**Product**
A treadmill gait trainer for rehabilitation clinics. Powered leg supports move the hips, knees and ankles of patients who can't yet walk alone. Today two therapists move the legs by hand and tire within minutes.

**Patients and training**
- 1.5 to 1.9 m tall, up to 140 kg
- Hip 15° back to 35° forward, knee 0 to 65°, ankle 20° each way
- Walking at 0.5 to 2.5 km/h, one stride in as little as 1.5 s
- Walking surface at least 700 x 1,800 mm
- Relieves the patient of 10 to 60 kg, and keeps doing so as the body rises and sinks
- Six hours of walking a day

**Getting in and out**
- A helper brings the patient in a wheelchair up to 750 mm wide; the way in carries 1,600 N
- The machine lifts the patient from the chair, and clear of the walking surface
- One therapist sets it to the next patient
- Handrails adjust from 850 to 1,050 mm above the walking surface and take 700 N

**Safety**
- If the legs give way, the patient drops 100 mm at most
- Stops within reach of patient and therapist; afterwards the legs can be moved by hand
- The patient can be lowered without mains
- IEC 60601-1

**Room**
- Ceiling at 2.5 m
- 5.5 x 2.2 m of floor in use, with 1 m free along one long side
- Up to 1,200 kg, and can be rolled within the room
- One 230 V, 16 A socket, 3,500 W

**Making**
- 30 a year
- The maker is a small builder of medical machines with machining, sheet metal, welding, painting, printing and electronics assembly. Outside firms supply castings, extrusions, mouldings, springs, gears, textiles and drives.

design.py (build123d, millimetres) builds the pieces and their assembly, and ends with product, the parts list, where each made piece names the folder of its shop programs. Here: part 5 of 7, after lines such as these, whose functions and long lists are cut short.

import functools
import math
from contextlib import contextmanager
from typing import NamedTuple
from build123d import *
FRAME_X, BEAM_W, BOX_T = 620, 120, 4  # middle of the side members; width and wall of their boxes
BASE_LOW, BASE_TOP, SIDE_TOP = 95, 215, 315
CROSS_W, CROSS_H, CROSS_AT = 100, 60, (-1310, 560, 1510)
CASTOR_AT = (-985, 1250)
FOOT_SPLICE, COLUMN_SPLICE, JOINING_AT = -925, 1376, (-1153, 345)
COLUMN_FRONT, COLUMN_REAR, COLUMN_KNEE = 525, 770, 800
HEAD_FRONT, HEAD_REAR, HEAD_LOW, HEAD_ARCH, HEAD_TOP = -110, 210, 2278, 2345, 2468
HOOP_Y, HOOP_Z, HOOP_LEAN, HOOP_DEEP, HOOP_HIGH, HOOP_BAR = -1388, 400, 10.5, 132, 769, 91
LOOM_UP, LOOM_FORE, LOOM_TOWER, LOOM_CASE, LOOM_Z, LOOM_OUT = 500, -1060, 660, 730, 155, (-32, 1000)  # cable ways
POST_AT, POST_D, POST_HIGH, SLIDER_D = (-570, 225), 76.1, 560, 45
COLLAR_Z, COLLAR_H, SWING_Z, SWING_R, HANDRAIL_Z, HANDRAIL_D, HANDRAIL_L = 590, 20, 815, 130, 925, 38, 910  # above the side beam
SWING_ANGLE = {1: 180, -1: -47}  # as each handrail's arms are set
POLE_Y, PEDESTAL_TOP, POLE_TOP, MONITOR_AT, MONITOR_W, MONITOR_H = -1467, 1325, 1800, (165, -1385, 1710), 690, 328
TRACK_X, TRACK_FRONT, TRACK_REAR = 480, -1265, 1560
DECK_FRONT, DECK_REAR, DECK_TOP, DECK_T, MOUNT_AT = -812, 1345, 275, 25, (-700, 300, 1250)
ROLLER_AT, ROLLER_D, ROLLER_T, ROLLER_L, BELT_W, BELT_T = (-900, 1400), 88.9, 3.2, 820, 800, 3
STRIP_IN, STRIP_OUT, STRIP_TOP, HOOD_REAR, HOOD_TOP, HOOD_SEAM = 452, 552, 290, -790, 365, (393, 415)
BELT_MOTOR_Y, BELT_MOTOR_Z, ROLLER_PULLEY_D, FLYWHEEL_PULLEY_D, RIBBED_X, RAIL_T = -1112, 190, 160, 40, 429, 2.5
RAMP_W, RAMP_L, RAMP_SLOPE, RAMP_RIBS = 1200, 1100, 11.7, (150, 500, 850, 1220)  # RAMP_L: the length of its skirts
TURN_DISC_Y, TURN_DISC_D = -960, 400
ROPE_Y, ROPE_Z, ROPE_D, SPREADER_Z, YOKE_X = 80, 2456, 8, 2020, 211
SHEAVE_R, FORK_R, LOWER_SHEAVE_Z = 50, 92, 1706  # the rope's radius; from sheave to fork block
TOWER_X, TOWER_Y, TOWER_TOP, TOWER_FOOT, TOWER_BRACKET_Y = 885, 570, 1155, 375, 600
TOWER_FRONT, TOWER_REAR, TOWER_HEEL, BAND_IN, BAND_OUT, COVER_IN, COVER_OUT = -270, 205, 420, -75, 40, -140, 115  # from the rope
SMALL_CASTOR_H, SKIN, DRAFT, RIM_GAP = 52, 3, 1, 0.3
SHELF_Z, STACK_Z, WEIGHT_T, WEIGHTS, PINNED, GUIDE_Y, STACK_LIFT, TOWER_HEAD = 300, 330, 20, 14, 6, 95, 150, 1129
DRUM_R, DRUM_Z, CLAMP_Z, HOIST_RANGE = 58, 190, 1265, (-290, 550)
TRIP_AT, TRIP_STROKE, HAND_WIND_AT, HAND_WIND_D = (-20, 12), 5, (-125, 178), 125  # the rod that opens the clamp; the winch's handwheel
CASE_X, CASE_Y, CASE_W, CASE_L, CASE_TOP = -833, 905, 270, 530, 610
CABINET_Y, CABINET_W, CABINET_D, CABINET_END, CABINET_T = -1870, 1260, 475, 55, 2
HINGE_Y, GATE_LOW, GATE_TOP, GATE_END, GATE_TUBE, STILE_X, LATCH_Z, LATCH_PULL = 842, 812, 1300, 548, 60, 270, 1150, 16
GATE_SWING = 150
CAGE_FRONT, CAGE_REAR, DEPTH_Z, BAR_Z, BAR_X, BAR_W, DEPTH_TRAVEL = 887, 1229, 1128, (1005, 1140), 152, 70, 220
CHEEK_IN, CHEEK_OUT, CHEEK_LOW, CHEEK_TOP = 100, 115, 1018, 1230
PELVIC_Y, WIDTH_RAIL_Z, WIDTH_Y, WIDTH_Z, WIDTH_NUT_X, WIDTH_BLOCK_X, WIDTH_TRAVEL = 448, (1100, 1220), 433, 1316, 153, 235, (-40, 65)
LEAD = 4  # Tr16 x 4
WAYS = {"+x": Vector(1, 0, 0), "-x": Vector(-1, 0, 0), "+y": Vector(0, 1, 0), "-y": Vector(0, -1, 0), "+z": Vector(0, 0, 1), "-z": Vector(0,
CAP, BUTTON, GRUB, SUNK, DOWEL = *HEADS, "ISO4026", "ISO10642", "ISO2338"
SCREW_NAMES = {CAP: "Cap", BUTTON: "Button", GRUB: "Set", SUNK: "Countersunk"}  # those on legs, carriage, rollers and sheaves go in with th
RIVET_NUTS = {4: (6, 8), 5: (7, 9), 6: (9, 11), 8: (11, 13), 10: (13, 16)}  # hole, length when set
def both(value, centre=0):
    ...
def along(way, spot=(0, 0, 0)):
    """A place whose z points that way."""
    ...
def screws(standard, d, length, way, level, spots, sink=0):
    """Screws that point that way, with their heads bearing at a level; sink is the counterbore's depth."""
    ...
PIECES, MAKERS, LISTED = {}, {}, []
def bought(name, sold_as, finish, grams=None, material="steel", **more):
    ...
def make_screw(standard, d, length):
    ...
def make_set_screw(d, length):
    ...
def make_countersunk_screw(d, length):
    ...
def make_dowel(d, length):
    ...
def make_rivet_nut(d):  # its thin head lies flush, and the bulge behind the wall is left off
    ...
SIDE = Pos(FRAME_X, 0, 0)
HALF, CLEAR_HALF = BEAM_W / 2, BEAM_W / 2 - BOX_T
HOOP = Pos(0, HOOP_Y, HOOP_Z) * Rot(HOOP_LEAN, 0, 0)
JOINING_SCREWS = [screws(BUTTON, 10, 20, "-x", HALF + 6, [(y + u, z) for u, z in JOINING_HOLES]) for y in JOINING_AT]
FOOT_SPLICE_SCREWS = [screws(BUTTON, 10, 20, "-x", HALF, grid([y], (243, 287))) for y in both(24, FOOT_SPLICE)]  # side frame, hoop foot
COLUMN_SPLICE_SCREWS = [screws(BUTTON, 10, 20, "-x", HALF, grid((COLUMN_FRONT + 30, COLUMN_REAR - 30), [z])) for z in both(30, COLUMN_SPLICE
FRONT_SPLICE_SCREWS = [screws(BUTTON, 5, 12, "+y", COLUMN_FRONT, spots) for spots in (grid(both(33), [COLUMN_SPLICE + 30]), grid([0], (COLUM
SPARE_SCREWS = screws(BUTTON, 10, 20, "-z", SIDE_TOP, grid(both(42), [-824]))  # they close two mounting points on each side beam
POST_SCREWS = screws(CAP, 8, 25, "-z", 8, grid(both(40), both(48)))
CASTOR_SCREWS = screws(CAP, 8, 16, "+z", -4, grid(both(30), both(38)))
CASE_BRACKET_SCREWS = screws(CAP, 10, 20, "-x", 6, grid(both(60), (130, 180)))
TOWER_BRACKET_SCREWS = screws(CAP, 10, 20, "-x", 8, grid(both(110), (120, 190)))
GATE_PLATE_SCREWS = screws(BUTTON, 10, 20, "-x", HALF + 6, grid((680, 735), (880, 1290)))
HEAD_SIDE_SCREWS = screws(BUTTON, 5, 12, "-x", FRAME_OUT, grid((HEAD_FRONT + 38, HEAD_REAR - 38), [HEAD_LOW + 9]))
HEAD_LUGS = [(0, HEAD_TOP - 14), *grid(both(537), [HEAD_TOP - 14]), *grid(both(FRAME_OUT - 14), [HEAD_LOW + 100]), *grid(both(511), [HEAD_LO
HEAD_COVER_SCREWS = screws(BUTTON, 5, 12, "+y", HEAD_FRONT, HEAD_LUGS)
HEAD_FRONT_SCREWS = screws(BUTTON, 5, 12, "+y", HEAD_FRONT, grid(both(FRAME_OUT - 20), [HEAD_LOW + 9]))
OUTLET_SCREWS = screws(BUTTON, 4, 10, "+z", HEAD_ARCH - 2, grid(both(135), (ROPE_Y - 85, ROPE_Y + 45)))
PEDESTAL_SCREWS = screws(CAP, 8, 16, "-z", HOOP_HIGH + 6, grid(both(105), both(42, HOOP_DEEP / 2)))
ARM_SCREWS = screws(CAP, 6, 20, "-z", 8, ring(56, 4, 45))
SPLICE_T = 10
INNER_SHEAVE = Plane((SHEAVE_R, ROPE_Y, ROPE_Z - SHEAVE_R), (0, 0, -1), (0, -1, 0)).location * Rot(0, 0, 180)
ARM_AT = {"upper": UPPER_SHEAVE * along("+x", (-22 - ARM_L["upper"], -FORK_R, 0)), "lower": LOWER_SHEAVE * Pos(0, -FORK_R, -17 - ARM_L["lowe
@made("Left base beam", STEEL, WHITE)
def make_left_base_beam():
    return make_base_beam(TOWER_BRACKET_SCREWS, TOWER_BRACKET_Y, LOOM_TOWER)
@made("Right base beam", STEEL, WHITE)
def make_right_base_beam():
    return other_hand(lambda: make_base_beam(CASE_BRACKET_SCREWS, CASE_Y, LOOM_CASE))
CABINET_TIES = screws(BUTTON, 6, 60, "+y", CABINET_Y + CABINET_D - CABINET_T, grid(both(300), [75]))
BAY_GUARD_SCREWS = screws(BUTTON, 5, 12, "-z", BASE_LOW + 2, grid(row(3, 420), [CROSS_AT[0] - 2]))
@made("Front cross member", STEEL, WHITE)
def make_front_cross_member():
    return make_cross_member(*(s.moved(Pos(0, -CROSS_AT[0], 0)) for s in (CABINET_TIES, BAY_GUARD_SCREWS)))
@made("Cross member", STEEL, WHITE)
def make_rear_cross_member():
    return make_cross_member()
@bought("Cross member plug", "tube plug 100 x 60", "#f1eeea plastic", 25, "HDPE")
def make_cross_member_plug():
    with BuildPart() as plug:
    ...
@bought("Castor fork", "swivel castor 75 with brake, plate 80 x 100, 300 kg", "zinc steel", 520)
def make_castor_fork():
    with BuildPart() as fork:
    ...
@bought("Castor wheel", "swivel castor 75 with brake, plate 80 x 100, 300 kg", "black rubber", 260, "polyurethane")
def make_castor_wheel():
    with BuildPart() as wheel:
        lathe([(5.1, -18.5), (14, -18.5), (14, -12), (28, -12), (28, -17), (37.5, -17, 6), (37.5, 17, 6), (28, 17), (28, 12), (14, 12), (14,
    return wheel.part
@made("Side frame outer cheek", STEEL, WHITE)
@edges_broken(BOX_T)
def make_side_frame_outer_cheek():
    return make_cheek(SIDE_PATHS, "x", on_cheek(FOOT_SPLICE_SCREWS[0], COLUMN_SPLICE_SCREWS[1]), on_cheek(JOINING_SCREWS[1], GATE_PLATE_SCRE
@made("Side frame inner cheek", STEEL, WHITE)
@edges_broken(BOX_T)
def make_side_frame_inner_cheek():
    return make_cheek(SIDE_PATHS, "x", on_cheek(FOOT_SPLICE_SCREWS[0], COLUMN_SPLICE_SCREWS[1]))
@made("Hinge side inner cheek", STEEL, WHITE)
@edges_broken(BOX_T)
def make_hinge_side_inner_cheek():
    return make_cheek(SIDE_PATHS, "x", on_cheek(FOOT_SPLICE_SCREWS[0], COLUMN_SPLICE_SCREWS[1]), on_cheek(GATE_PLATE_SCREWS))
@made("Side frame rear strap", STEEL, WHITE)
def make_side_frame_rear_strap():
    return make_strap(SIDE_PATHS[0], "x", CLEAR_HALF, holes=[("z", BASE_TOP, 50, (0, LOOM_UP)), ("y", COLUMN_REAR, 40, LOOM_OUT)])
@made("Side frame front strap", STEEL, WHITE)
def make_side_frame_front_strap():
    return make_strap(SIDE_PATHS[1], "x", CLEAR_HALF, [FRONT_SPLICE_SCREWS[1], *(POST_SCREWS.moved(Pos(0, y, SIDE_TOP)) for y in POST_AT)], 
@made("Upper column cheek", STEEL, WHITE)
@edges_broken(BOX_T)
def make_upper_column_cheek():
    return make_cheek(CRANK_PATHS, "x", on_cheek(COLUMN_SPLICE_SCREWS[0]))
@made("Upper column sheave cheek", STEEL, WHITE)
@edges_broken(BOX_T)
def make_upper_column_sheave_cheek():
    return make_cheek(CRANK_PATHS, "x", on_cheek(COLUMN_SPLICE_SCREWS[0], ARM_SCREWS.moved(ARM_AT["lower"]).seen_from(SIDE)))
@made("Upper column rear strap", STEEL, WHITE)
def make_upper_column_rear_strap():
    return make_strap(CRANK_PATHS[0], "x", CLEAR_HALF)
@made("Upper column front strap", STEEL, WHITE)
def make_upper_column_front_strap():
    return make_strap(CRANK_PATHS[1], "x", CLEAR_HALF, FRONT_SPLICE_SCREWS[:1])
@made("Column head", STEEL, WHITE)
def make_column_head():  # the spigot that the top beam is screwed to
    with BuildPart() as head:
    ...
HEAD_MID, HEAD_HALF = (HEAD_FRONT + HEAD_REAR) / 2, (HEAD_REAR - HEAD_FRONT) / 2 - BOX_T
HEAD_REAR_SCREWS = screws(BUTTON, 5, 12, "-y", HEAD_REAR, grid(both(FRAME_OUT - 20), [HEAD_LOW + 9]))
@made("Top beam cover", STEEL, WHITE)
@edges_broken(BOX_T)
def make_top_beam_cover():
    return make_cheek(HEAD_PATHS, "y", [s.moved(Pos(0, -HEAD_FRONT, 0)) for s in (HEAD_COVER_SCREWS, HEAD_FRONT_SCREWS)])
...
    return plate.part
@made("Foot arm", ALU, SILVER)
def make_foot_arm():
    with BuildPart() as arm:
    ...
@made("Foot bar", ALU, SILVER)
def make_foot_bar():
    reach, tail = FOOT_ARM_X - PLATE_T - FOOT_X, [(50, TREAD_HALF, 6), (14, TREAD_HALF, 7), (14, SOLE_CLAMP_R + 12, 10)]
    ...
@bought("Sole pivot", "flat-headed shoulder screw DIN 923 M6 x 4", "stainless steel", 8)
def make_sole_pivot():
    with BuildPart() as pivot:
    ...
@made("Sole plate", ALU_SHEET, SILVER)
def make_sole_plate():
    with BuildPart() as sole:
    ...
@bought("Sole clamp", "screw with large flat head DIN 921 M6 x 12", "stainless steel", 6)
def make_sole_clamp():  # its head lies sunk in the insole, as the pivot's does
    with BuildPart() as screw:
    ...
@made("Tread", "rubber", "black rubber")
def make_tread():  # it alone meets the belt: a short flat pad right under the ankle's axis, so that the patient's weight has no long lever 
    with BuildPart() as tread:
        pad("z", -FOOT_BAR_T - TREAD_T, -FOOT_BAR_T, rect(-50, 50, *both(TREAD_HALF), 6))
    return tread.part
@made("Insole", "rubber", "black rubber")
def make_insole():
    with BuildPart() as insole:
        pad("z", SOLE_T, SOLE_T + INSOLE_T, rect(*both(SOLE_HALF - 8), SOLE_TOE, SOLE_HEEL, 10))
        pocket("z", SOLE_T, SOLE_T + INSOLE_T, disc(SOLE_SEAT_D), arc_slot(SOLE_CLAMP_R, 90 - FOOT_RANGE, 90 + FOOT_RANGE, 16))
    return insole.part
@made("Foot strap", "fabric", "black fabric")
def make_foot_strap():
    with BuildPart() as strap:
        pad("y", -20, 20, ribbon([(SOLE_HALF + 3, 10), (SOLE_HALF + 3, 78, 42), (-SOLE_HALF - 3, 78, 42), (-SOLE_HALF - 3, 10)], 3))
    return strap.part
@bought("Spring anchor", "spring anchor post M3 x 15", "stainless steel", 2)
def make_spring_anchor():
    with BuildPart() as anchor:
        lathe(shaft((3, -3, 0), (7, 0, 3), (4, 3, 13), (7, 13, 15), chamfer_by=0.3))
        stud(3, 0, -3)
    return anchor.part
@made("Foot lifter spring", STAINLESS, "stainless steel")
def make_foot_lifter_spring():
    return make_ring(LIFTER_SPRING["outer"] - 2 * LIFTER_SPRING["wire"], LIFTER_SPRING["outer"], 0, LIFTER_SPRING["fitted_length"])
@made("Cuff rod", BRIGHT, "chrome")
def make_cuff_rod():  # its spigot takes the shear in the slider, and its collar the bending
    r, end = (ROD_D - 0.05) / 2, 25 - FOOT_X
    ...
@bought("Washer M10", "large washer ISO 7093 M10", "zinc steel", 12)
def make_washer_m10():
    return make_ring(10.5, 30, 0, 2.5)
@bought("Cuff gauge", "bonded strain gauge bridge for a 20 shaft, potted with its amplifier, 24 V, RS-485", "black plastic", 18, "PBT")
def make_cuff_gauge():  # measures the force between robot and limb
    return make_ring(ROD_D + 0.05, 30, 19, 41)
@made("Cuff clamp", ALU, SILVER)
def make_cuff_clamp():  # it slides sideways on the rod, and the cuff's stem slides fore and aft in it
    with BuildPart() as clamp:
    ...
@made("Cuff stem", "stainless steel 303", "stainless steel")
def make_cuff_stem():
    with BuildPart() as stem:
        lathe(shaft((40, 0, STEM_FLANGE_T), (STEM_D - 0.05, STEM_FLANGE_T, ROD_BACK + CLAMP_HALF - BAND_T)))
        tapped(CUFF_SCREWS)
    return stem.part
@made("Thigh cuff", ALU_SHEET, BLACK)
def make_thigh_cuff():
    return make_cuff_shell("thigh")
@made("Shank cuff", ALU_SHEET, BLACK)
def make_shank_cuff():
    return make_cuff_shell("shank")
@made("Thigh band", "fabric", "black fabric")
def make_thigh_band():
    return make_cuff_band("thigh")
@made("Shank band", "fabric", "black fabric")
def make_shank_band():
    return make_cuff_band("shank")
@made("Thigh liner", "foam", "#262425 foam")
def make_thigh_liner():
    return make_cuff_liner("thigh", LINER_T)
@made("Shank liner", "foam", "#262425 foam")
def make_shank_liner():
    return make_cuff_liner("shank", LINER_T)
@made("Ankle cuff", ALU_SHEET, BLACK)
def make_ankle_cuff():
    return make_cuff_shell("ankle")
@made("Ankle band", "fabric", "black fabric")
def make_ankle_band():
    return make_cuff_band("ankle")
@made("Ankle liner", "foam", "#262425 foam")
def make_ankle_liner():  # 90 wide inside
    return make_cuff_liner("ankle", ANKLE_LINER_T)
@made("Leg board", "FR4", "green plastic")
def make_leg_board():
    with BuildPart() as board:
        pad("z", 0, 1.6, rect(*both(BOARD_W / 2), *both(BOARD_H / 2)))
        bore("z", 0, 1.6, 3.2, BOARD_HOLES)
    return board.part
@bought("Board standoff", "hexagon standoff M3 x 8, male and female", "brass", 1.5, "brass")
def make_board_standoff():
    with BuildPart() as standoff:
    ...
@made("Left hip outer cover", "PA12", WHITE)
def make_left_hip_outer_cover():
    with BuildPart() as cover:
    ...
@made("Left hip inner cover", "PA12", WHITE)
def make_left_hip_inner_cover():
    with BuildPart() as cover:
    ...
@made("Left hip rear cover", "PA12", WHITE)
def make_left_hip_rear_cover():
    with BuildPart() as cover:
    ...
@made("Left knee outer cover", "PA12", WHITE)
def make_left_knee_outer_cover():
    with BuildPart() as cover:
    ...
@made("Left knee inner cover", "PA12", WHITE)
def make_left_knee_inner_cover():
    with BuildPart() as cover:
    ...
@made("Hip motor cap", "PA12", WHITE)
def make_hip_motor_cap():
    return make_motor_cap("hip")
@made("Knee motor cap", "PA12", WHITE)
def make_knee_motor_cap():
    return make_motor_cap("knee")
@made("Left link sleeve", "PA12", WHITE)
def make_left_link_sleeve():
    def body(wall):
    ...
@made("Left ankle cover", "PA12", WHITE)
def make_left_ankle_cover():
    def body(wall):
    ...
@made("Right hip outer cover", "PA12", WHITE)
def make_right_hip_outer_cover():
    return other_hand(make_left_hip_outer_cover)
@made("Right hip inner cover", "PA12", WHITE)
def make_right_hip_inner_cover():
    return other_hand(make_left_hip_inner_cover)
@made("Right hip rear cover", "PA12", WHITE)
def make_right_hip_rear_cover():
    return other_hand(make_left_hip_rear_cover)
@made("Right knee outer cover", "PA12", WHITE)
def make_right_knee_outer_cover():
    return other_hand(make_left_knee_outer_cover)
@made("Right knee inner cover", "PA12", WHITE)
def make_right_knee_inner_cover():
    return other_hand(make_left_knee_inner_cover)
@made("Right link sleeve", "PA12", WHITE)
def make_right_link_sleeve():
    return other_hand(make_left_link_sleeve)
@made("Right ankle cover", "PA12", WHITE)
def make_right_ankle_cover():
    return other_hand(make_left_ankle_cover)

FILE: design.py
# ---------------------------------------------------------------- putting it together


class Build:
    """Collects the copies in the order in which they go in, with their bodies, joins and joints. All is laid out for the left side; hand = -1 mirrors it."""

    def __init__(self):
        self.places, self.bodies, self.steps = {}, {"frame": []}, []
        self.joins, self.joints, self.stops, self.couples, self.drives, self.springs, self.cables, self.tools = ([] for _ in range(8))
        self.frame, self.hand, self.body = Location(), 1, "frame"

    @contextmanager
    def at(self, place=Location(), body=None, hand=None):
        before = self.frame, self.body, self.hand
        self.frame, self.body, self.hand = self.frame * place, body or self.body, hand or self.hand
        yield
        self.frame, self.body, self.hand = before

    @contextmanager
    def group(self, name, way, travel, lowered=0):
        """What is built aside and then put in as one; a hoist may first have lowered it between what stands."""
        outer, self.steps = self.steps, []
        yield
        way_in = {"path": [[travel * c for c in self.direction(way)], [0, 0, lowered]]} if lowered else {"from": self.direction(way), "travel": travel}
        outer += [{"group": name, "steps": self.steps}, {"put": ["@" + name], **way_in}]
        self.steps = outer

    @property
    def side(self):
        return "left" if self.hand > 0 else "right"

    def point(self, *spot):
        p = (self.frame * Pos(*spot)).position
        return [round(v, 3) for v in (p.X * self.hand, p.Y, p.Z)]

    def direction(self, way):
        v = (Location((0, 0, 0), self.frame.orientation) * Pos(WAYS[way] if isinstance(way, str) else way)).position
        return [round(c, 6) for c in (v.X * self.hand, v.Y, v.Z)]

    def copy(self, piece, place=Location(), twin="y", body=None):
        """twin: the axis across which the piece is its own mirror image. A piece named Left has a Right one."""
        place = self.frame * place
        if self.hand < 0:
            axis = WAYS["+x" if piece.startswith("Left") else "+" + twin]
            middle = 0 if piece.startswith("Left") else extent(piece).center().dot(axis)
            piece = piece.replace("Left", "Right")
            origin, x, z = ((place * Pos(v + axis * 2 * (middle - v.dot(axis)))).position for v in (Vector(), WAYS["+x"], WAYS["+z"]))
            origin, x, z = (Vector(-v.X, v.Y, v.Z) for v in (origin, x - origin, z - origin))
            place = Plane(origin, x, z).location
        self.places.setdefault(piece, []).append(place)
        name = f"{piece}-{len(self.places[piece])}"
        self.bodies.setdefault(body or self.body, []).append(name)
        return name

    def step(self, names, way, travel):
        self.steps.append({"put": names, **({"from": self.direction(way), "travel": travel} if travel else {"in_place": way})})

    def put(self, piece, places=Location(), way="+z", travel=40, twin="y", body=None, join=None):
        """Puts in one copy or several; join is (kind, copies that each is joined to)."""
        names = [self.copy(piece, place, twin, body) for place in (places if isinstance(places, list) else [places])]
        self.step(names, way, travel)
        if join:
            self.joins += [[name, other, join[0]] for name in names for other in join[1:]]
        return names if isinstance(places, list) else names[0]

    def unit(self, parts, way, travel):
        """The parts of one bought unit: (piece, place, body)."""
        names = [self.copy(piece, place, body=body) for piece, place, body in parts]
        self.step(names, way, travel)
        return names

    def screw(self, *sets, body=None, reach=0):
        for s in sets:
            name = f"{SCREW_NAMES[s.standard]} screw M{s.d}x{s.length}"
            if name not in PIECES:
                make = {GRUB: make_set_screw, SUNK: make_countersunk_screw}.get(s.standard) or functools.partial(make_screw, s.standard)
                bought(name, f"{s.standard} M{s.d}x{s.length}", "zinc steel" if s.standard == CAP else "stainless steel")(functools.partial(make, s.d, s.length))
            names = self.put(name, [along(-s.way, seat) for seat in s.seats], -s.way, s.length + s.sink + reach + (8 if s.standard == GRUB else 3), body=body)
        return names

    def dowels(self, host, *sets):
        """Drives dowels home in their host."""
        for s in sets:
            name = f"Dowel {s.d}x{s.length}"
            if name not in PIECES:
                bought(name, f"{DOWEL} {s.d}x{s.length}", "ground steel")(functools.partial(make_dowel, s.d, s.length))
            names = self.put(name, [along(s.way, seat) for seat in s.seats], -s.way, s.length + 3, join=("press", host))
        return names

    def rivet_nuts(self, host, grip, *sets):
        """Sets the nuts of screws whose heads bear grip above the host's wall."""
        for s in sets:
            name = f"Rivet nut M{s.d}"
            if name not in PIECES:
                bought(name, f"rivet nut M{s.d}, knurled, with thin countersunk head", "zinc steel", round(s.d**3 / 120 + 0.5, 1))(functools.partial(make_rivet_nut, s.d))
            self.put(name, [along(-s.way, seat + s.way * grip) for seat in s.seats], -s.way, RIVET_NUTS[s.d][1] + 3, join=("crimp", host))

    def joint(self, name, kind, on, at, way, span=None, moves=None, **words):
        """Hinges about x keep their sense on both sides, so that both legs take the same angles."""
        axis = self.direction(way)
        axis = [c * self.hand for c in axis] if kind == "hinge" else axis
        self.joints.append({"name": name, "type": kind, "on": on, "moves": moves or name, "at": self.point(*at), "axis": axis, **({"range": list(span)} if span else {}), **words})

    def stop(self, joint, at, *between):
        self.stops.append({"joint": joint, "at": at, "between": list(between)})

    def couple(self, follows, drive, first, second, **words):
        self.couples.append({"follows": follows, "drive": drive, "between": [first, second], **words})

    def drive(self, joint, by, rated, peak, speed, **words):
        self.drives.append({"joint": joint, "by": list(by), "rated": rated, "peak": peak, "speed": speed, **words})

    def cable(self, d, *points, finish="black rubber"):
        """points: (body, x, y, z), or (x, y, z) on the body before; a last item is the cable's direction there."""
        spots, body = [], self.body
        for p in points:
            body, p = (p[0], p[1:]) if isinstance(p[0], str) else (body, p)
            spots.append((body, Vector(self.point(*p[:3])), Vector(self.direction(p[3])) if len(p) > 3 else None))
        through = []
        for k, (body, spot, way) in enumerate(spots):
            near = spots[max(k - 1, 0):k + 2]
            ahead = [(then[1] - first[1]) / (then[1] - first[1]).length ** 2 for first, then in zip(near, near[1:])]
            through.append([body, list(spot), [round(c, 4) for c in way or sum(ahead, Vector()).normalized()]])
        self.cables.append({"d": d, "finish": finish, "through": through})


@functools.cache
def extent(piece):
    return MAKERS[piece]().bounding_box()


def weld_box(b, first, straps, last, way, twin="x", backings=()):
    """A cheek, the straps that stand on it, plates behind the last strap, and the cheek that closes the box: each (piece, place)."""
    cheek = b.put(*first, way, twin=twin)
    strips = [b.put(*strap, way, 340, twin, join=("weld", cheek)) for strap in straps]
    for backing in backings:
        b.put(*backing, way, 140, twin, join=("weld", strips[-1]))
    return [cheek, *strips, *([b.put(*last, way, twin=twin, join=("weld", *strips))] if last else [])]


INNER_CHEEK, OUTER_CHEEK = Pos(-HALF, 0, 0), Pos(CLEAR_HALF, 0, 0)


def build_base(b):
    members = [b.put("Front cross member", Pos(0, CROSS_AT[0], 0)), *b.put("Cross member", [Pos(0, y, 0) for y in CROSS_AT[1:]])]
    rails = b.put("Treadmill rail", [Pos(x, 0, 0) for x in both(TRACK_X)], join=("weld", *members))
    b.put("Jack lug", join=("weld", b.put("Motor shelf", travel=130, join=("weld", *rails))))
    beams = []
    for hand in (1, -1):
        with b.at(SIDE, hand=hand):
            beams.append(b.put("Left base beam", join=("weld", *members)))
    b.rivet_nuts(members[0], CROSS_AT[0] - CROSS_W / 2 - CABINET_TIES.seats[0].Y, CABINET_TIES)
    b.rivet_nuts(members[0], 2, BAY_GUARD_SCREWS)
    for k, (rail, x) in enumerate(zip(rails, both(TRACK_X))):
        b.rivet_nuts(rail, 2, BAY_SCREWS.only(k))
        b.rivet_nuts(rail, AXLE_BLOCK_SCREWS.seats[0].Z, *(AXLE_BLOCK_SCREWS.moved(block) for block in AXLE_BLOCKS if block.position.X == x))
        b.rivet_nuts(rail, 0, MOUNT_STUDS.moved(Pos(x, 0, 0)))
    for hand, beam, loom_y, bracket in zip((1, -1), beams, (LOOM_TOWER, LOOM_CASE), (TOWER_BRACKET_SCREWS.moved(Pos(HALF, TOWER_BRACKET_Y, 0)), CASE_BRACKET_SCREWS.moved(Pos(HALF, CASE_Y, 0)))):
        with b.at(SIDE, hand=hand):
            b.rivet_nuts(beam, 6, *(s.only(0, 2) for s in JOINING_SCREWS))
            b.rivet_nuts(beam, bracket.seats[0].X - HALF, bracket)
            b.rivet_nuts(beam, 4, *(CASTOR_SCREWS.moved(Pos(0, y, BASE_LOW)) for y in CASTOR_AT))
            b.put("Grommet 40", along("+x", (HALF, loom_y, LOOM_Z)), "+x", join=("snap", beam))
            for y, member in zip(CROSS_AT, members):
                if (hand, y) != (1, CROSS_AT[1]):  # the tower's bracket closes that end
                    b.put("Cross member plug", Pos(HALF, y, BASE_LOW - CROSS_H / 2), "+x", join=("press", member))
            for y in CASTOR_AT:
                place = Pos(0, y, BASE_LOW)
                b.unit([("Castor fork", place, None), ("Castor wheel", along("+y", (36, y, 37.5)), None)], "-z", 30)
                b.screw(CASTOR_SCREWS.moved(place))


def build_cabinet(b):
    with b.at(CABINET):
        with b.group("cabinet", "-y", 60):
            tray = b.put("Cabinet tray")
            for hand in (1, -1):
                with b.at(hand=hand):
                    wall = b.put("Cabinet end wall", way="+x", twin="z", join=("weld", tray))
                    b.rivet_nuts(wall, 3.25 + 13.8 * TAPER, *END_SCREWS)
            b.rivet_nuts(tray, 2, *TRAY_SCREWS)
            b.rivet_nuts(tray, 1, EARTH_SCREW.moved(TRAY_EARTH))
            b.put("Earth lug", TRAY_EARTH)
            b.screw(EARTH_SCREW.moved(TRAY_EARTH))
            b.put("Grommet 44", [along("-y", (x, CABINET_D - CABINET_T, z)) for x, z in LOOM_WINDOWS], "-y", 12, join=("snap", tray))
            b.put("Small castor", [Pos(x, y, 0) * Rot(0, 0, 0 if y < 200 else 180) for x, y in CABINET_CASTORS], "-z")
            b.put("Nut M8", [Pos(x, y, CABINET_T) for x, y in CABINET_CASTORS])
            b.put("Cabinet spacer", [along("+y", seat + Vector(0, CABINET_T, 0)) for seat in CABINET_TIES.seen_from(CABINET).seats], "+y")
            b.screw(CABINET_TIES.seen_from(CABINET))
        for fan in FANS:
            b.put("Fan", fan, travel=240)
            b.screw(FAN_SCREWS.moved(fan))
        for piece, (size, spots) in UNITS.items():
            for spot in spots:
                b.put(piece, Pos(*spot, CABINET_T), travel=300)
                b.screw(module_screws(size[1]).moved(Pos(*spot, CABINET_T)))
        with b.group("lid", "+z", 120):
            lid = b.put("Cabinet lid")
            b.put("Lid pull", Pos(0, 0, 237), "-y", join=("snap", lid))
            b.screw(LID_EARTH_SCREW)
            b.put("Earth lug", LID_EARTH, "-y")
            b.put("Nut M4", LID_EARTH * Pos(0, 0, 1), "-y")
            b.put("Cam lock", along("-y", (169, 0, 236)), "-y")
            b.put("Cam lock nut", along("-y", (169, CABINET_T, 236)), "+y")
        b.screw(LID_SCREWS)
        for hand in (1, -1):
            with b.at(hand=hand):
                end = b.put("Left cabinet end", way="+x")
                b.screw(*END_SCREWS)
                if hand > 0:
                    b.put("Mains inlet", Pos(CABINET_W / 2 + CABINET_END, *INLET_AT), "+x", join=("snap", end))


def build_winch(b):
    with b.group("winch", "+x", 260):
        winch = b.unit([("Winch motor", Location(), None), ("Winch shaft", DRUM, "drum")], "+z", 40)
        with b.at(DRUM, "take-up"), b.group("drum", "+z", 130):
            drum = b.put("Drum")
            b.put("Drum bush", DRUM_END, join=("press", drum))
            b.put("Drum bush", along("-z", (0, 0, CASSETTE_L)), "-z", 50, join=("press", drum))
            case, arbor = b.unit([("Take-up spring case", Location(), None), ("Take-up spring arbor", Location(), "drum")], "-z", 30)
            b.joins += [[case, drum, "glue"], [arbor, winch[1], "glue"]]
            with b.at(DRUM_END):
                b.put("Drum flange")
                dog = b.screw(DRUM_DOGS)[0]
        with b.at(DRUM, "drum"):  # the drum is first turned one turn against its spring
            driver = b.put("Drum driver")
            b.put("Washer M10", Pos(0, 0, SHAFT_END))
            b.screw(screws(CAP, 10, 20, "-z", SHAFT_END + 2.5, [(0, 0)]))
    b.screw(WINCH_SCREWS.only(0, 1), WINCH_SCREWS.only(2, 3))
    b.joint("drum", "hinge", "frame", (0, DRUM_R, DRUM_Z), "-x")
    b.joint("take-up", "hinge", "drum", (0, DRUM_R, DRUM_Z), "+x", (0, TAKE_UP_TURN), holds_by="load")  # how far the drum has wound in ahead of the winch's shaft
    for at in (0, TAKE_UP_TURN):
        b.stop("take-up", at, dog, driver)
    return winch, drum


def build_tower(b):
    with b.at(TOWER_BRACKET):
        b.put("Tower bracket", way="+x")
        b.screw(TOWER_BRACKET_SCREWS)
    with b.at(TOWER):
        with b.group("tower", "+z", 30):
            floor = b.put("Tower floor")
            uprights = b.put("Tower upright", [Pos(BAND_MID, y, 0) * Rot(0, 0, turn) for y, turn in zip(TOWER_UPRIGHTS, (0, 180))], join=("weld", floor))
            shelf = b.put("Stack shelf", way="+x", travel=160, join=("weld", *uprights))
            b.put("Tower head", join=("weld", *uprights))
            b.put("Tower skirt", join=("weld", floor))
            b.put("Small castor", [Pos(x, y, SMALL_CASTOR_H) for x, y in TOWER_CASTORS], "-z")
            b.put("Nut M8", [Pos(x, y, FLOOR_TOP) for x, y in TOWER_CASTORS])
            for upright, *sets in zip(uprights, *TOWER_COVER_SCREWS):
                b.rivet_nuts(upright, COVER_GRIP, *sets)
        b.screw(TOWER_FLOOR_SCREWS.moved(TOWER_BRACKET).seen_from(TOWER))
        b.put("Fairlead", Pos(0, 0, SHELF_Z), join=("glue", shelf))
        b.put("Slack switch", way="+x", travel=160)
        b.screw(SLACK_SWITCH_SCREWS)
        with b.group("weight stack", "+x", 160):
            spots = [Pos(0, y, 0) for y in both(GUIDE_Y)]
            b.put("Stack guide", spots)
            b.put("Stack buffer", [spot * Pos(0, 0, SHELF_Z + 10) for spot in spots], "-z")
            plates = []
            for k in range(WEIGHTS - 1):
                plates.append(b.put("Weight plate", Pos(0, 0, STACK_Z + k * WEIGHT_T), travel=840, body="counterweight" if k >= WEIGHTS - PINNED else None))
            with b.at(body="counterweight"):
                b.put("Selector rod", Pos(0, 0, STACK_Z), travel=300)
                top = b.put("Top weight", Pos(0, 0, STACK_TOP - WEIGHT_T), travel=600)
                pinned = plates[WEIGHTS - PINNED]
                b.put("Selector pin", along("+x", (60, -13, STACK_Z + (WEIGHTS - PINNED + 0.5) * WEIGHT_T)), "+x", 100, join=("magnet", pinned))
            buffers = b.put("Catch buffer", [spot * Pos(0, 0, STACK_STOP_Z) for spot in spots], travel=430)
            for spot, buffer in zip(spots, buffers):
                b.put("Stack stop", spot * Pos(0, 0, STACK_STOP_Z), travel=330, join=("glue", buffer))
                b.screw(STACK_STOP_SCREW.moved(spot))
            b.joins += [[upper, lower, "rests"] for lower, upper in zip(plates, plates[1:WEIGHTS - PINNED])]
        b.screw(GUIDE_FOOT_SCREWS, GUIDE_HEAD_SCREWS)
        b.joint("counterweight", "slide", "frame", (0, GUIDE_Y, STACK_TOP), "+z", (0, STACK_LIFT), holds_by="load", after={"clamp release": TRIP_STROKE})
        b.stop("counterweight", 0, pinned, plates[WEIGHTS - PINNED - 1])
        b.stop("counterweight", STACK_LIFT, top, buffers[0])
        winch, drum = build_winch(b)
        b.put("Trip rod", Pos(*TRIP_AT), "-z", 250, body="clamp release")
        b.put("Band spacer", [Pos(seat.X, seat.Y, 0) for seat in BAND_SCREWS.seats])
        b.screw(BAND_FOOT_SCREWS)
        with b.group("tower band", "+z", 1200):
            band = b.put("Tower band")
            b.put("Band cheek", Pos(BAND_IN, 0, 0), "-x", join=("weld", band))
            b.put("Band cheek", Pos(BAND_OUT - 2, 0, 0), "+x", join=("weld", band))
        b.screw(BAND_SCREWS)
        b.put("Tower inner cover", travel=1200)
        with b.group("tower outer cover", "+z", 1200):
            cover = b.put("Tower outer cover")
            b.put("Window frame", way="+x", join=("glue", cover))
            door = b.put("Tower door", way="+x")
            b.screw(DOOR_SCREWS)
            b.put("Nut M4", [along("-x", (COVER_OUT - SKIN, seat.Y, seat.Z)) for seat in DOOR_SCREWS.seats], "-x")
            b.put("Door pull", Pos(COVER_OUT + 2, *DOOR_PULL) * Rot(0, 0, 90), "+x", join=("snap", door))
            b.put("Cam lock", along("+x", (COVER_OUT + 2, *DOOR_LOCK)), "+x")
            b.put("Cam lock nut", along("+x", (COVER_OUT, *DOOR_LOCK)), "-x")
        b.screw(*TOWER_COVER_SCREWS[0], *TOWER_COVER_SCREWS[1])
        with b.at(body="counterweight"):
            b.put("Short rope", Pos(0, LINK_ROPE_Y, 0), travel=660)
            link = b.put("Clamp link", travel=120)
            clamp, release = b.unit([("Rope clamp", Location(), None), ("Clamp release", Pos(*TRIP_AT, RELEASE_Z), "clamp release")], "+z", 40)
            b.screw(CLAMP_SCREWS, LINK_FACE_SCREWS)
        b.joint("clamp release", "slide", "counterweight", (*TRIP_AT, RELEASE_Z + 15), "-z", (0, TRIP_STROKE), holds_by="load")  # the clamp's own spring keeps it up
        b.stop("clamp release", 0, release, clamp)
        b.stop("clamp release", TRIP_STROKE, release, link)
    return winch, drum


def build_case(b):
    with b.at(CASE_BRACKET):
        b.put("Case bracket", way="+x")
        b.screw(CASE_BRACKET_SCREWS)
    with b.at(CASE):
        with b.group("battery case", "+z", 30):
            floor = b.put("Case floor")
            uprights = b.put("Case upright", [Pos(0, y, 0) * Rot(0, 0, turn) for y, turn in zip(CASE_UPRIGHTS, (0, 180))], join=("weld", floor))
            b.rivet_nuts(b.put("Case head", join=("weld", *uprights)), 2, CASE_BAND_SCREWS)
            b.put("Small castor", [Pos(x, y, SMALL_CASTOR_H) for x, y in CASE_CASTORS], "-z")
            b.put("Nut M8", [Pos(x, y, FLOOR_TOP) for x, y in CASE_CASTORS])
            for upright, sets in zip(uprights, CASE_COVER_SCREWS):
                b.rivet_nuts(upright, COVER_GRIP, sets, sets.mirrored())
        b.screw(FLOOR_SCREWS.moved(CASE_BRACKET).seen_from(CASE))
        b.put("Rescue battery", BATTERY, "-x", 200)
        b.screw(module_screws(300).moved(BATTERY))
        b.put("Case band", travel=600)
        b.screw(CASE_BAND_SCREWS)
        for turn in (0, 180):
            with b.at(Rot(0, 0, turn)):
                b.put("Case cover", travel=600)
                b.screw(*CASE_COVER_SCREWS)


def fit_sheave(b, name):
    """A sheave on its two bearings, its axle and its shims."""
    b.put("Sheave axle")
    with b.group(f"{name} on its bearings", "+z", 40):
        sheave = b.put("Sheave", body=name)
        for way, shim, spot in (("+z", Pos(), Pos(0, 0, 2)), ("-z", Pos(0, 0, -2), Pos(0, 0, -10))):
            b.put("Sheave shim", shim, way, 20)
            _, outer = b.unit([("Sheave bearing inner ring", spot, None), ("Sheave bearing outer ring", spot, name)], way, 20)
            b.joins.append([outer, sheave, "press"])
    for turn in (0, 180):
        with b.at(Rot(0, turn, 0)):
            b.put("Sheave shim", Pos(0, 0, 10))
    b.joint(name, "hinge", "frame", (0, 0, 0), "+z")


def build_inner_sheave(b):
    with b.group("inner sheave", "-z", 130), b.at(INNER_SHEAVE):
        fit_sheave(b, "inner sheave")
    b.screw(*(SHEAVE_SCREW._replace(sink=HEAD_REAR - ROPE_Y).moved(INNER_SHEAVE * Rot(0, turn, 0)) for turn in (0, 180)))


def build_sheave(b, which, place):
    name = f"{which} sheave"
    with b.at(ARM_AT[which]):
        b.put(f"{which.capitalize()} sheave arm", travel=30)
        b.screw(ARM_SCREWS)
    with b.at(place):
        with b.group(name, "+x" if which == "upper" else "+z", 200):
            fit_sheave(b, name)
            for turn in (0, 180):
                with b.at(Rot(0, turn, 0)):
                    with b.group(f"{name} cheek {turn}", "+z", 30):
                        b.put("Fork cheek")
                        b.put("Rope guard", way="-z")
                        if not turn:
                            b.put("Fork block", way="-z")
                    b.screw(FORK_SCREWS, SHEAVE_SCREW)
        b.screw(screws(CAP, 10, 65, "-x", 22, [(-FORK_R, 0)]) if which == "upper" else screws(CAP, 10, 65, "-z", 17, [(0, -FORK_R)]))


def build_portal(b):
    with b.group("hoop", "+z", 60):
        with b.at(HOOP):
            middle = Pos(0, HOOP_DEEP / 2, 0)
            hoop = weld_box(b, ("Hoop cheek", Pos()), [("Hoop outer strap", middle), ("Hoop inner strap", middle)], ("Hoop cheek", Pos(0, HOOP_DEEP - BOX_T, 0)), "+y")
            b.rivet_nuts(hoop[1], 6, PEDESTAL_SCREWS)
            b.put("Hoop cord grip", middle * Pos(0, -25, HOOP_HIGH), join=("snap", hoop[1]))
        for hand in (1, -1):
            with b.at(SIDE, hand=hand), b.group(f"{b.side} hoop foot", "-z", 60):
                foot = weld_box(b, ("Hoop foot inner cheek", INNER_CHEEK), [("Hoop foot lower strap", Pos()), ("Hoop foot upper strap", Pos())], ("Hoop foot outer cheek", OUTER_CHEEK), "+x")
                b.rivet_nuts(foot[3], 6, JOINING_SCREWS[0].only(1, 3))
                b.joins += [[foot[k], hoop[other], "weld"] for k, other in ((0, 2), (1, 0), (2, 3), (3, 1))]
    for hand in (1, -1):
        with b.at(SIDE, hand=hand):
            plates = [Pos(), Pos(SPLICE_T - 2 * CLEAR_HALF, 0, 0)]
            b.put("Foot splice plate", plates, "+y", 80, "x")
            b.screw(FOOT_SPLICE_SCREWS[1], FOOT_SPLICE_SCREWS[1].mirrored())
            with b.group(f"{b.side} side frame", "+y", 70):
                side = weld_box(b, ("Side frame inner cheek" if hand > 0 else "Hinge side inner cheek", INNER_CHEEK), [("Side frame rear strap", Pos()), ("Side frame front strap", Pos())], ("Side frame outer cheek", OUTER_CHEEK), "+x",
                                backings=[("Post backing", Pos(0, y, SIDE_TOP)) for y in POST_AT])
                b.rivet_nuts(side[3], 6, JOINING_SCREWS[1].only(1, 3), GATE_PLATE_SCREWS)
                b.rivet_nuts(side[2], 0, SPARE_SCREWS)
                b.screw(SPARE_SCREWS)
                if hand < 0:
                    b.rivet_nuts(side[0], 6, GATE_PLATE_SCREWS.mirrored())
            b.screw(FOOT_SPLICE_SCREWS[0], FOOT_SPLICE_SCREWS[0].mirrored())
            b.put("Grommet 40", along("+y", (hand * LOOM_OUT[0], COLUMN_REAR, LOOM_OUT[1])), "+y", join=("snap", side[1]))
            b.put("Joining plate", [Pos(HALF, y, 0) for y in JOINING_AT], "+x", 8)
            b.screw(*JOINING_SCREWS)
            b.put("Column splice plate", plates, "+z", 80, "x")
            b.put("Front splice plate", travel=80, twin="x")
            b.screw(COLUMN_SPLICE_SCREWS[1], COLUMN_SPLICE_SCREWS[1].mirrored(), FRONT_SPLICE_SCREWS[1])
            with b.group(f"{b.side} upper column", "+z", 80):
                column = weld_box(b, ("Upper column cheek", INNER_CHEEK), [("Upper column rear strap", Pos()), ("Upper column front strap", Pos())], None, "+x")
                if hand > 0:
                    with b.group("sheave cheek", "+x", 40):
                        cheek = b.put("Upper column sheave cheek", OUTER_CHEEK)
                        b.put("Lower arm backing", SIDE.inverse() * ARM_AT["lower"], "-x", join=("weld", cheek))
                else:
                    cheek = b.put("Upper column cheek", OUTER_CHEEK, "+x", twin="x")
                b.joins += [[cheek, strap, "weld"] for strap in column[1:]]
                b.put("Column head", join=("weld", *column, cheek))
            b.screw(COLUMN_SPLICE_SCREWS[0], COLUMN_SPLICE_SCREWS[0].mirrored(), FRONT_SPLICE_SCREWS[0])
    with b.group("top beam", "+z", 40):
        middle = Pos(0, HEAD_MID, 0)
        _, outer, lower = weld_box(b, ("Top beam cheek", Pos(0, HEAD_REAR - BOX_T, 0)), [("Top beam outer strap", middle), ("Top beam lower strap", middle)], None, "-y")
        b.put("Upper arm backing", ARM_AT["upper"], "-y", 340, join=("weld", outer))
        for y in (ROPE_Y + 12, ROPE_Y - 17):
            b.put("Sheave web", Pos(0, y, 0), "-y", 220, join=("weld", outer, lower))
        for x, z in HEAD_LUGS:
            b.put("Cover lug", Pos(x, HEAD_FRONT + BOX_T, z), "-y", join=("weld", lower if z < HEAD_ARCH else outer))
        b.rivet_nuts(lower, 2, OUTLET_SCREWS)
    b.screw(HEAD_SIDE_SCREWS, HEAD_SIDE_SCREWS.mirrored(), HEAD_REAR_SCREWS)
    build_inner_sheave(b)
    b.put("Rope outlet cover", way="-z")
    b.screw(OUTLET_SCREWS)
    b.put("Top beam cover", Pos(0, HEAD_FRONT, 0), "-y")
    b.screw(HEAD_COVER_SCREWS, HEAD_FRONT_SCREWS)


def build_spreader(b, winch, drum):
    with b.at(Pos(0, ROPE_Y, SPREADER_Z), "hoist"):
        with b.group("spreader", "-y", 300):
            bar = b.put("Spreader bar")
            yokes = b.put("Yoke", [Pos(x, 0, 0) for x in both(YOKE_X)], join=("weld", bar))
            b.put("Rope socket", way="-z", join=("press", bar))
            b.put("Rope stop", way="-z")
            b.screw(SOCKET_SET_SCREW)
            for x, yoke in zip(both(YOKE_X), yokes):
                strap = b.put("Harness strap", Pos(x, 0, 0), travel=200, join=("rests", yoke))  # it lies over the arch and through both slots, which the loops can't pass
                for turn in (0, 180):
                    with b.at(Pos(x, 0, 0) * Rot(0, 0, turn) * Pos(0, WEBBING_Y + 2 + LOOP_T + LOOP_R, HOOK_Z)), b.group(f"clip {x} {turn}", "-z", 60):
                        hook, buckle = b.put("Snap hook"), b.put("Buckle", way="-z")
                        upper, lower = b.put("Clip tab", [Pos(), Pos(0, 0, -HOOK_L) * Rot(0, 180, 0)], "threaded", 0, join=("linked", hook))
                    b.joins += [[upper, strap, "sew"], [lower, buckle, "linked"]]
    b.joint("hoist", "cord", "frame", (0, ROPE_Y, ROPE_Z - SHEAVE_R), "-z", HOIST_RANGE)
    b.couples.append({"follows": "hoist", "drive": "drum", "ratio": round(DRUM_R * math.pi / 180, 4), "drum": drum})
    b.drive("drum", winch, 100, 150, 48, brake=True)
    b.tools.append({"on": bar, "at": [0, ROPE_Y, SPREADER_Z], "payload_kg": 140})  # the heaviest patient


def build_roller(b, name, y):
    """It goes through the running belt from the side."""
    pulley = None
    with b.group(name, "+x", 960), b.at(along("+x", (0, y, ROLLER_Z)), name):
        tube = b.put("Roller tube")
        ends = [b.put("Roller end", Rot(turn, 0, 0), way, join=("weld", tube)) for turn, way in ((0, "+z"), (180, "-z"))]
        b.put("Roller axle", travel=1000, body="frame")
        for end, turn in zip(ends, (0, 180)):
            with b.at(Rot(turn, 0, 0)):
                seat = Pos(0, 0, ROLLER_L / 2 - 14)
                _, outer = b.unit([("Roller bearing inner ring", seat, "frame"), ("Roller bearing outer ring", seat, None)], "+z", 120)
                b.joins.append([outer, end, "press"])
                b.put("Roller spacer", travel=100, body="frame")
        if name == "front roller":
            pulley = b.put("Roller pulley", travel=100)
            b.screw(ROLLER_PULLEY_SCREWS)
    b.joint(name, "hinge", "frame", (0, y, ROLLER_Z), "-x")
    return tube, pulley

def build_treadmill(b):
    axis = along("+x", (0, BELT_MOTOR_Y, BELT_MOTOR_Z))
    with b.group("treadmill motor", "+z", 150):
        motor = b.unit([("Treadmill motor", Location(), None), ("Treadmill motor shaft", axis, "flywheel")], "+z", 40)
        flywheel = b.put("Flywheel", axis, "+x", 70, body="flywheel")
        b.screw(FLYWHEEL_SET_SCREW.moved(axis), body="flywheel", reach=FLYWHEEL_D / 2 - FLYWHEEL_HUB_R)
    b.put("Earth lug", FRAME_EARTH, travel=150)
    b.screw(EARTH_SCREW.moved(FRAME_EARTH))
    b.put("Treadmill drive", INVERTER, travel=150)
    b.screw(module_screws(170).moved(INVERTER))
    b.put("Deck mount", [Pos(x, y, BASE_TOP) for x in both(TRACK_X) for y in MOUNT_AT])
    with b.group("deck, belt and rollers", "+z", 200):
        b.put("Deck face", join=("glue", b.put("Deck")))
        running = b.put("Running belt", way="+x", travel=960)
        (front, pulley), (rear, _) = (build_roller(b, name, y) for name, y in zip(("front roller", "rear roller"), ROLLER_AT))
    ribbed = b.put("Ribbed belt", way="threaded", travel=0)  # over the free end of the front axle
    for block in AXLE_BLOCKS:
        b.put("Axle block", block, "+x" if block.position.X > 0 else "-x", 47)
        b.screw(TENSION_SCREW.moved(block), AXLE_BLOCK_SCREWS.moved(block))
    b.screw(BELT_JACK_SCREW, BELT_MOTOR_SCREWS)
    b.joint("flywheel", "hinge", "frame", (400, BELT_MOTOR_Y, BELT_MOTOR_Z), "-x")
    b.couple("flywheel", "front roller", flywheel, pulley, belt=ribbed)
    b.couple("rear roller", "front roller", rear, front, belt=running)
    b.drive("front roller", motor, 28, 55, 1015)
    b.rivet_nuts(b.put("Bay front"), STRIP_TOP - DECK_TOP, STRIP_NOSE_SCREWS)
    b.screw(BAY_SCREWS)
    with b.group("bay guard", "+z", 260):
        x, z = LOOM_WINDOWS[2]
        guard = b.put("Bay guard")
        b.put("Grommet 44", along("-y", (x, BAY_GUARD_Y - 2, SMALL_CASTOR_H + z)), "-y", 12, join=("snap", guard))
    b.screw(BAY_GUARD_SCREWS)
    for hand in (1, -1):
        with b.at(hand=hand):
            b.put("Side strip", twin="z")
    b.screw(DECK_SCREWS, STRIP_NOSE_SCREWS)
    hood = b.put("Hood", travel=90)
    b.screw(HOOD_SCREWS)
    b.put("Turn disc", Pos(0, TURN_DISC_Y, HOOD_TOP), join=("rests", hood))
    with b.group("rear plate", "+z", 40):
        b.put("Belt guard", way="-z", join=("weld", b.put("Rear plate")))
    b.screw(REAR_PLATE_SCREWS)
    with b.at(RAMP), b.group("ramp", "+y", 60):
        ramp = b.put("Ramp")
        b.rivet_nuts(ramp, 3, *(LEAF_SCREWS.moved(place).seen_from(RAMP) for place in RAMP_LEAVES))
        for y in RAMP_RIBS:
            with b.at(Pos(0, y, 0)):
                with b.group(f"ramp rib {y}", "-z", 320):
                    rib = b.put("Ramp rib")
                    b.rivet_nuts(rib, 4, RAMP_SCREWS)
                b.screw(RAMP_SCREWS)
                b.joins.append([rib, ramp, "weld"])
    for leaves in zip(FIXED_LEAVES, RAMP_LEAVES):
        for leaf in leaves:
            b.put("Ramp hinge leaf", leaf)
        b.screw(*(LEAF_SCREWS.moved(leaf) for leaf in leaves))


def build_handrail(b, hand):
    name, swing = f"{'left' if hand > 0 else 'right'} handrail", Rot(0, 0, SWING_ANGLE[hand])
    posts = [Pos(hand * FRAME_X, y, SIDE_TOP) for y in POST_AT]
    stubs = [Pos((post * swing * Pos(SWING_R, 0, 0)).position) for post in posts]
    caps, collars, tubes, arms = [], [], [], []
    for y in POST_AT:
        with b.at(Pos(hand * FRAME_X, y, SIDE_TOP) * Rot(0, 0, 90 - 90 * hand)):
            with b.group(f"{name} post {y}", "+z", 30):
                flange = b.put("Post flange")
                tube = b.put("Post tube", Rot(0, 0, 90 - 90 * hand), join=("weld", flange))
                caps.append(b.put("Post cap", travel=60, join=("weld", tube)))
                if y == POST_AT[0]:
                    b.put("Cable gland", along("-z"), "-z", 12)
            b.screw(POST_SCREWS)
            collars.append(b.put("Post collar"))
            b.screw(COLLAR_SCREW)
            b.put("Clamp lever", along("+x", (14, LEVER_Y, COLLAR_Z + COLLAR_H / 2)) * Rot(0, 0, 90 - 90 * hand), "+x")
    with b.at(body=name), b.group(name, "+z", 330):
        rail = b.put("Handrail", stubs[0] * along("+y", (0, -50, HANDRAIL_Z)))
        with b.at(stubs[0] * Pos(0, STOP_Y, HANDRAIL_Z) * Rot(0, 0, 180)):  # its plug faces the front post
            b.put("Handrail block", way="+y", travel=STOP_Y + 90)
            b.screw(HANDRAIL_SET_SCREW)
            b.put("Stop box")
            b.screw(STOP_BOX_SCREWS)
            b.unit([("Stop box lid", Location(), None), ("Stop button", Location(), None)], "+z", 30)
        for post, stub, way in zip(posts, stubs, ("-y", "+y")):
            with b.at(stub * Pos(0, 0, HANDRAIL_Z)):
                b.put("Handrail block", way=way, travel=110)
                b.screw(HANDRAIL_SET_SCREW)
            b.put("Handrail stub", stub * Pos(0, 0, SWING_Z + 30), "-z")
            with b.at(post * swing):
                with b.group(f"{name} arm {way}", "-z", 30):
                    tubes.append(b.put("Inner post", swing.inverse()))
                    b.rivet_nuts(tubes[-1], 0.5, POST_STOP_SCREW.moved(swing.inverse()))
                    arms.append(b.put("Swing arm", join=("weld", tubes[-1])))
                b.screw(STUB_SCREW)
                if way == "-y":
                    b.put("Cable gland", Pos(0, 0, SWING_Z + 30), travel=12)
        for way, y in (("-y", -50), ("+y", HANDRAIL_L - 50)):
            b.put("Handrail plug", stubs[0] * along(way, (0, y, HANDRAIL_Z)), way, join=("glue", rail))
    stops = [b.screw(POST_STOP_SCREW._replace(sink=20).moved(post), body=name)[0] for post in posts]
    low = COLLAR_Z + COLLAR_H - SWING_Z
    b.joint(name, "slide", "frame", (hand * FRAME_X, POST_AT[0], SIDE_TOP + COLLAR_Z), "+z", (low, RAIL_LIFT), holds_by=[collars[0], tubes[0]])  # with levers and stub screws slack the arms also swing; they stand as set
    b.stop(name, RAIL_LIFT, stops[0], caps[0])
    b.stop(name, low, arms[0], collars[0])


def build_monitor(b):
    with b.group("pedestal", "+z", 30):
        foot = b.put("Pedestal foot", HOOP)
        cheeks = b.put("Pedestal cheek", [Pos(x, 0, 0) for x in both(84)], join=("weld", foot))
        b.put("Pedestal top", POLE, join=("weld", *cheeks))
    b.screw(PEDESTAL_SCREWS.moved(HOOP))
    knuckle = Pos(MONITOR_AT[0], MONITOR_AT[1] - 42, MONITOR_ARM_Z)
    turn = math.degrees(math.atan2(knuckle.position.Y - POLE_Y, knuckle.position.X))
    with b.at(POLE):
        b.put("Pole socket")
        b.screw(POLE_SCREWS)
        pole = b.put("Pole", travel=80)
        b.screw(MONITOR_ARM_SCREW.moved(Pos(0, 0, 210)))
    with b.at(Pos(0, POLE_Y, MONITOR_ARM_Z) * Rot(0, 0, turn)):
        b.put("Monitor arm", travel=80)
        b.screw(MONITOR_ARM_SCREW)
    b.put("Pole cap", Pos(0, POLE_Y, POLE_TOP), join=("glue", pole))
    with b.group("monitor", "+y", 80):
        b.put("Monitor knuckle", knuckle)
        with b.at(Pos(*MONITOR_AT)):
            b.put("Monitor plate", way="+y")
            b.screw(KNUCKLE_SCREWS.moved(Pos(0, 0, 30)))
            b.put("Monitor", way="+y")
            b.screw(VESA_SCREWS)
    b.screw(KNUCKLE_SCREW.moved(knuckle))


def build_gate(b):
    with b.at(SIDE, hand=-1):
        b.put("Hinge plate", way="+x", travel=3, twin="x")
        b.screw(GATE_PLATE_SCREWS)
    lugs = []
    for z, piece, way, flange in ((LUG_Z[0], "Lower hinge lug", "+z", 20), (LUG_Z[1], "Upper hinge lug", "-z", 0)):
        with b.at(Pos(-FRAME_X, 0, z)), b.group(piece.lower(), "+y", 60):
            lugs.append(b.put(piece))
            b.put("Bush 20", along(way, (0, HINGE_Y, flange)), way, join=("press", lugs[-1]))
    with b.at(SIDE, hand=-1):
        b.screw(*HINGE_PLATE_SCREWS)
        b.put("Hinge plate", Pos(-BEAM_W - 6, 0, 0), "-x", twin="x")
        b.screw(*(s.mirrored() for s in (GATE_PLATE_SCREWS, *HINGE_PLATE_SCREWS)))
    with b.at(body="gate"):
        with b.group("gate", "+y", 100):
            line = Pos(0, HINGE_Y, 0)
            stile = b.put("Gate hinge stile", HINGE)
            b.put("Gate pivot plate", HINGE * Pos(0, 0, GATE_LOW - 10), "-z", join=("weld", stile))
            b.put("Gate pivot plate", HINGE * Pos(0, 0, GATE_TOP + 10 - PIVOT_T), join=("weld", stile))
            rails = b.put("Gate rail", [line * Pos(0, 0, z) for z in RAIL_LEVELS], "+x", join=("weld", stile))
            stiles = b.put("Gate inner stile", [line * Pos(x, 0, 0) for x in both(STILE_X)], "+y", 80, join=("weld", *rails))
            latch_stile = b.put("Gate latch stile", line * Pos(GATE_END - GATE_TUBE / 2, 0, 0), "+x", join=("weld", *rails))
            b.put("Strike plate", way="+x", join=("weld", latch_stile))
            with b.at(along("-x", (GATE_END - GATE_TUBE, HINGE_Y, LATCH_Z))):
                b.put("Switch boss", join=("weld", latch_stile))
                b.put("Gate switch", Pos(0, 0, GATE_END - GATE_TUBE - LATCH_TIP + 2), travel=80)
                b.screw(LATCH_SWITCH_SCREW)
            faces = [b.put("Gate head face", Pos(0, GATE_REAR, 0), "+y", join=("weld", rails[1]))]
            head = b.put("Gate head", way="+y", join=("weld", faces[0]))
            faces.append(b.put("Gate head face", Pos(0, GATE_HEAD_REAR - 2, 0), "+y", join=("weld", head)))
            for face, way, y in zip(faces, ("-y", "+y"), (GATE_REAR, GATE_HEAD_REAR)):
                b.put("Grommet 44", along(way, (CONDUIT_AT[0], y, CONDUIT_AT[1])), way, join=("snap", face))
            for k in (0, 1):
                b.rivet_nuts(rails[k], 2, *(s.only(k, k + 2) for s in (PANEL_SCREWS, SIDE_PANEL_SCREWS, SIDE_PANEL_SCREWS.mirrored())))
                b.rivet_nuts(stiles[k], 2, PANEL_STILE_SCREWS.only(k))
            b.put("Gate panel", way="-y")
            b.screw(PANEL_SCREWS, PANEL_STILE_SCREWS)
            for hand in (-1, 1):
                with b.at(hand=hand):
                    panel = b.put("Gate side panel", way="-y")
                    b.screw(SIDE_PANEL_SCREWS)
        b.put("Hinge pin", HINGE * along("-z", (0, 0, GATE_LOW - 10)), "-z", 50)
        b.put("Hinge pin", HINGE * Pos(0, 0, GATE_TOP + 10), travel=50)
    with b.at(Pos(-FRAME_X, 0, LUG_Z[0])):
        post = b.put("Gate stop post", Pos(*OPEN_STOP_AT, 20))
        b.screw(OPEN_STOP_SCREW)
    with b.at(SIDE):
        with b.group("latch", "+y", 260):
            keeper = b.put("Latch keeper")
            plate = b.put("Latch plate", way="+x")
            b.put("Grommet 9", along("+x", (HALF + 6, *GATE_SWITCH_AT)), "+x", join=("snap", plate))
            b.screw(KEEPER_SCREWS)
            b.put("Rescue switch", way="+x")
            b.screw(RESCUE_SCREWS)
            b.put("Gate switch", along("+x", (STRIKE_FACE + 2 - FRAME_X, *GATE_SWITCH_AT)), "-x", 60)
            b.screw(GATE_SWITCH_SCREW)
        b.screw(GATE_PLATE_SCREWS)
        b.put("Pendant", Pos(HALF + 6, *PENDANT_AT), "+x", 8, join=("magnet", plate))
        stop = b.put("Gate stop", way="-x")
        b.screw(SHUT_STOP_SCREWS)
        axis = along("+x", (0, HINGE_Y, LATCH_Z))
        latch = b.unit([("Latch body", axis, None), ("Latch pin", axis, "latch")], "+x", 160)
        b.joins.append([latch[0], keeper, "glue"])
        b.joint("latch", "slide", "frame", (0, HINGE_Y, LATCH_Z), "+x", (0, LATCH_PULL), holds_by="hand")  # the plunger's own spring keeps it in
    b.joint("gate", "hinge", "frame", (-FRAME_X, HINGE_Y, GATE_LOW), "+z", (0, GATE_SWING), after={"latch": LATCH_PULL, "depth": DEPTH_TRAVEL, "height": 80, "left width": WIDTH_TRAVEL[0]})
    b.stop("gate", 0, panel, stop)
    b.stop("gate", GATE_SWING, rails[0], post)
    for at in (0, LATCH_PULL):
        b.stop("latch", at, *latch[::-1])


def fit_rail(b, piece, size, length, screw, place):
    with b.at(place):
        b.put(piece)
        b.screw(rail_screws(size, length, screw))


def fit_handwheel(b, piece, place, body):
    with b.at(place, body):
        b.put(piece)
        b.screw(WHEEL_SET_SCREW)


def build_depth_stage(b):
    with b.at(body="gate"):
        with b.group("cage", "+y", 40):
            front, saddles = b.put("Cage front plate"), {}
            for hand in (1, -1):
                for bar in BARS[:2]:
                    with b.at(bar, hand=hand):
                        b.put("Rail bar", way="+y")
                        b.screw(BAR_SCREWS[0])
                        fit_rail(b, "Depth rail", 30, 340, 25, ON_BAR)
                        b.put("Rail block 30", SADDLE_BLOCK, "+y", 360, body="depth")
                        saddle = saddles[hand, bar.position.Z] = b.put("Saddle", body="depth", travel=20)
                        b.screw(SADDLE_TOP_SCREWS, body="depth")
                with b.at(hand=hand):
                    b.put("Cage side plate", way="+x")
                    b.screw(CAGE_SIDE_SCREWS)
        b.screw(CAGE_SCREWS)
    with b.at(body="depth"):
        with b.group("depth slide", "-y", 220):
            plate = b.put("Front plate")
            b.put("Carriage cheek", [Pos(), Pos(-CHEEK_IN - CHEEK_OUT, 0, 0)], "+y")
            b.screw(CHEEK_SCREWS)
            b.put("Nut crossbar", way="+y", travel=80)
            b.screw(CROSSBAR_SCREWS, CROSSBAR_SCREWS.mirrored())
            nut = b.put("Depth nut", DEPTH_NUT)
            b.screw(nut_screws(20, 30).moved(DEPTH_NUT))
        for (hand, z), host in saddles.items():
            with b.at(Pos(BAR_X, CAGE_MID, z), hand=hand):
                b.dowels(host, SADDLE_DOWELS)
                b.screw(SADDLE_SIDE_SCREWS)
    with b.at(body="gate"):
        rear = b.put("Cage rear plate", way="+y")
        b.screw(*(BAR_SCREWS[1].moved(bar) for bar in BARS))
        with b.at(CRANK_HOUSING):
            with b.group("crank housing", "+z", 360):
                housing = b.put("Crank housing")
                b.put("Bush 12", Pos(0, 0, 40), join=("press", housing))
                b.put("Bush 12", along("-z", (0, 0, -10)), "-z", join=("press", housing))
                screw = b.put("Depth screw", way="-z", travel=100, body="depth crank")
            b.screw(CRANK_HOUSING_SCREWS)
            fit_handwheel(b, "Crank", Pos(0, 0, 42.1) * Rot(0, 0, -90), "depth crank")
    b.joint("depth", "slide", "gate", (BAR_X, SADDLE_Y, BAR_Z[0] + 36), "+y", (0, DEPTH_TRAVEL), holds_by=[nut, screw])
    b.joint("depth crank", "hinge", "gate", (0, CAGE_REAR, DEPTH_Z), "-y")
    b.couple("depth crank", "depth", screw, nut, ratio=360 / LEAD, unit=True)
    b.stop("depth", 0, saddle, front)
    b.stop("depth", DEPTH_TRAVEL, saddle, rear)
    return plate
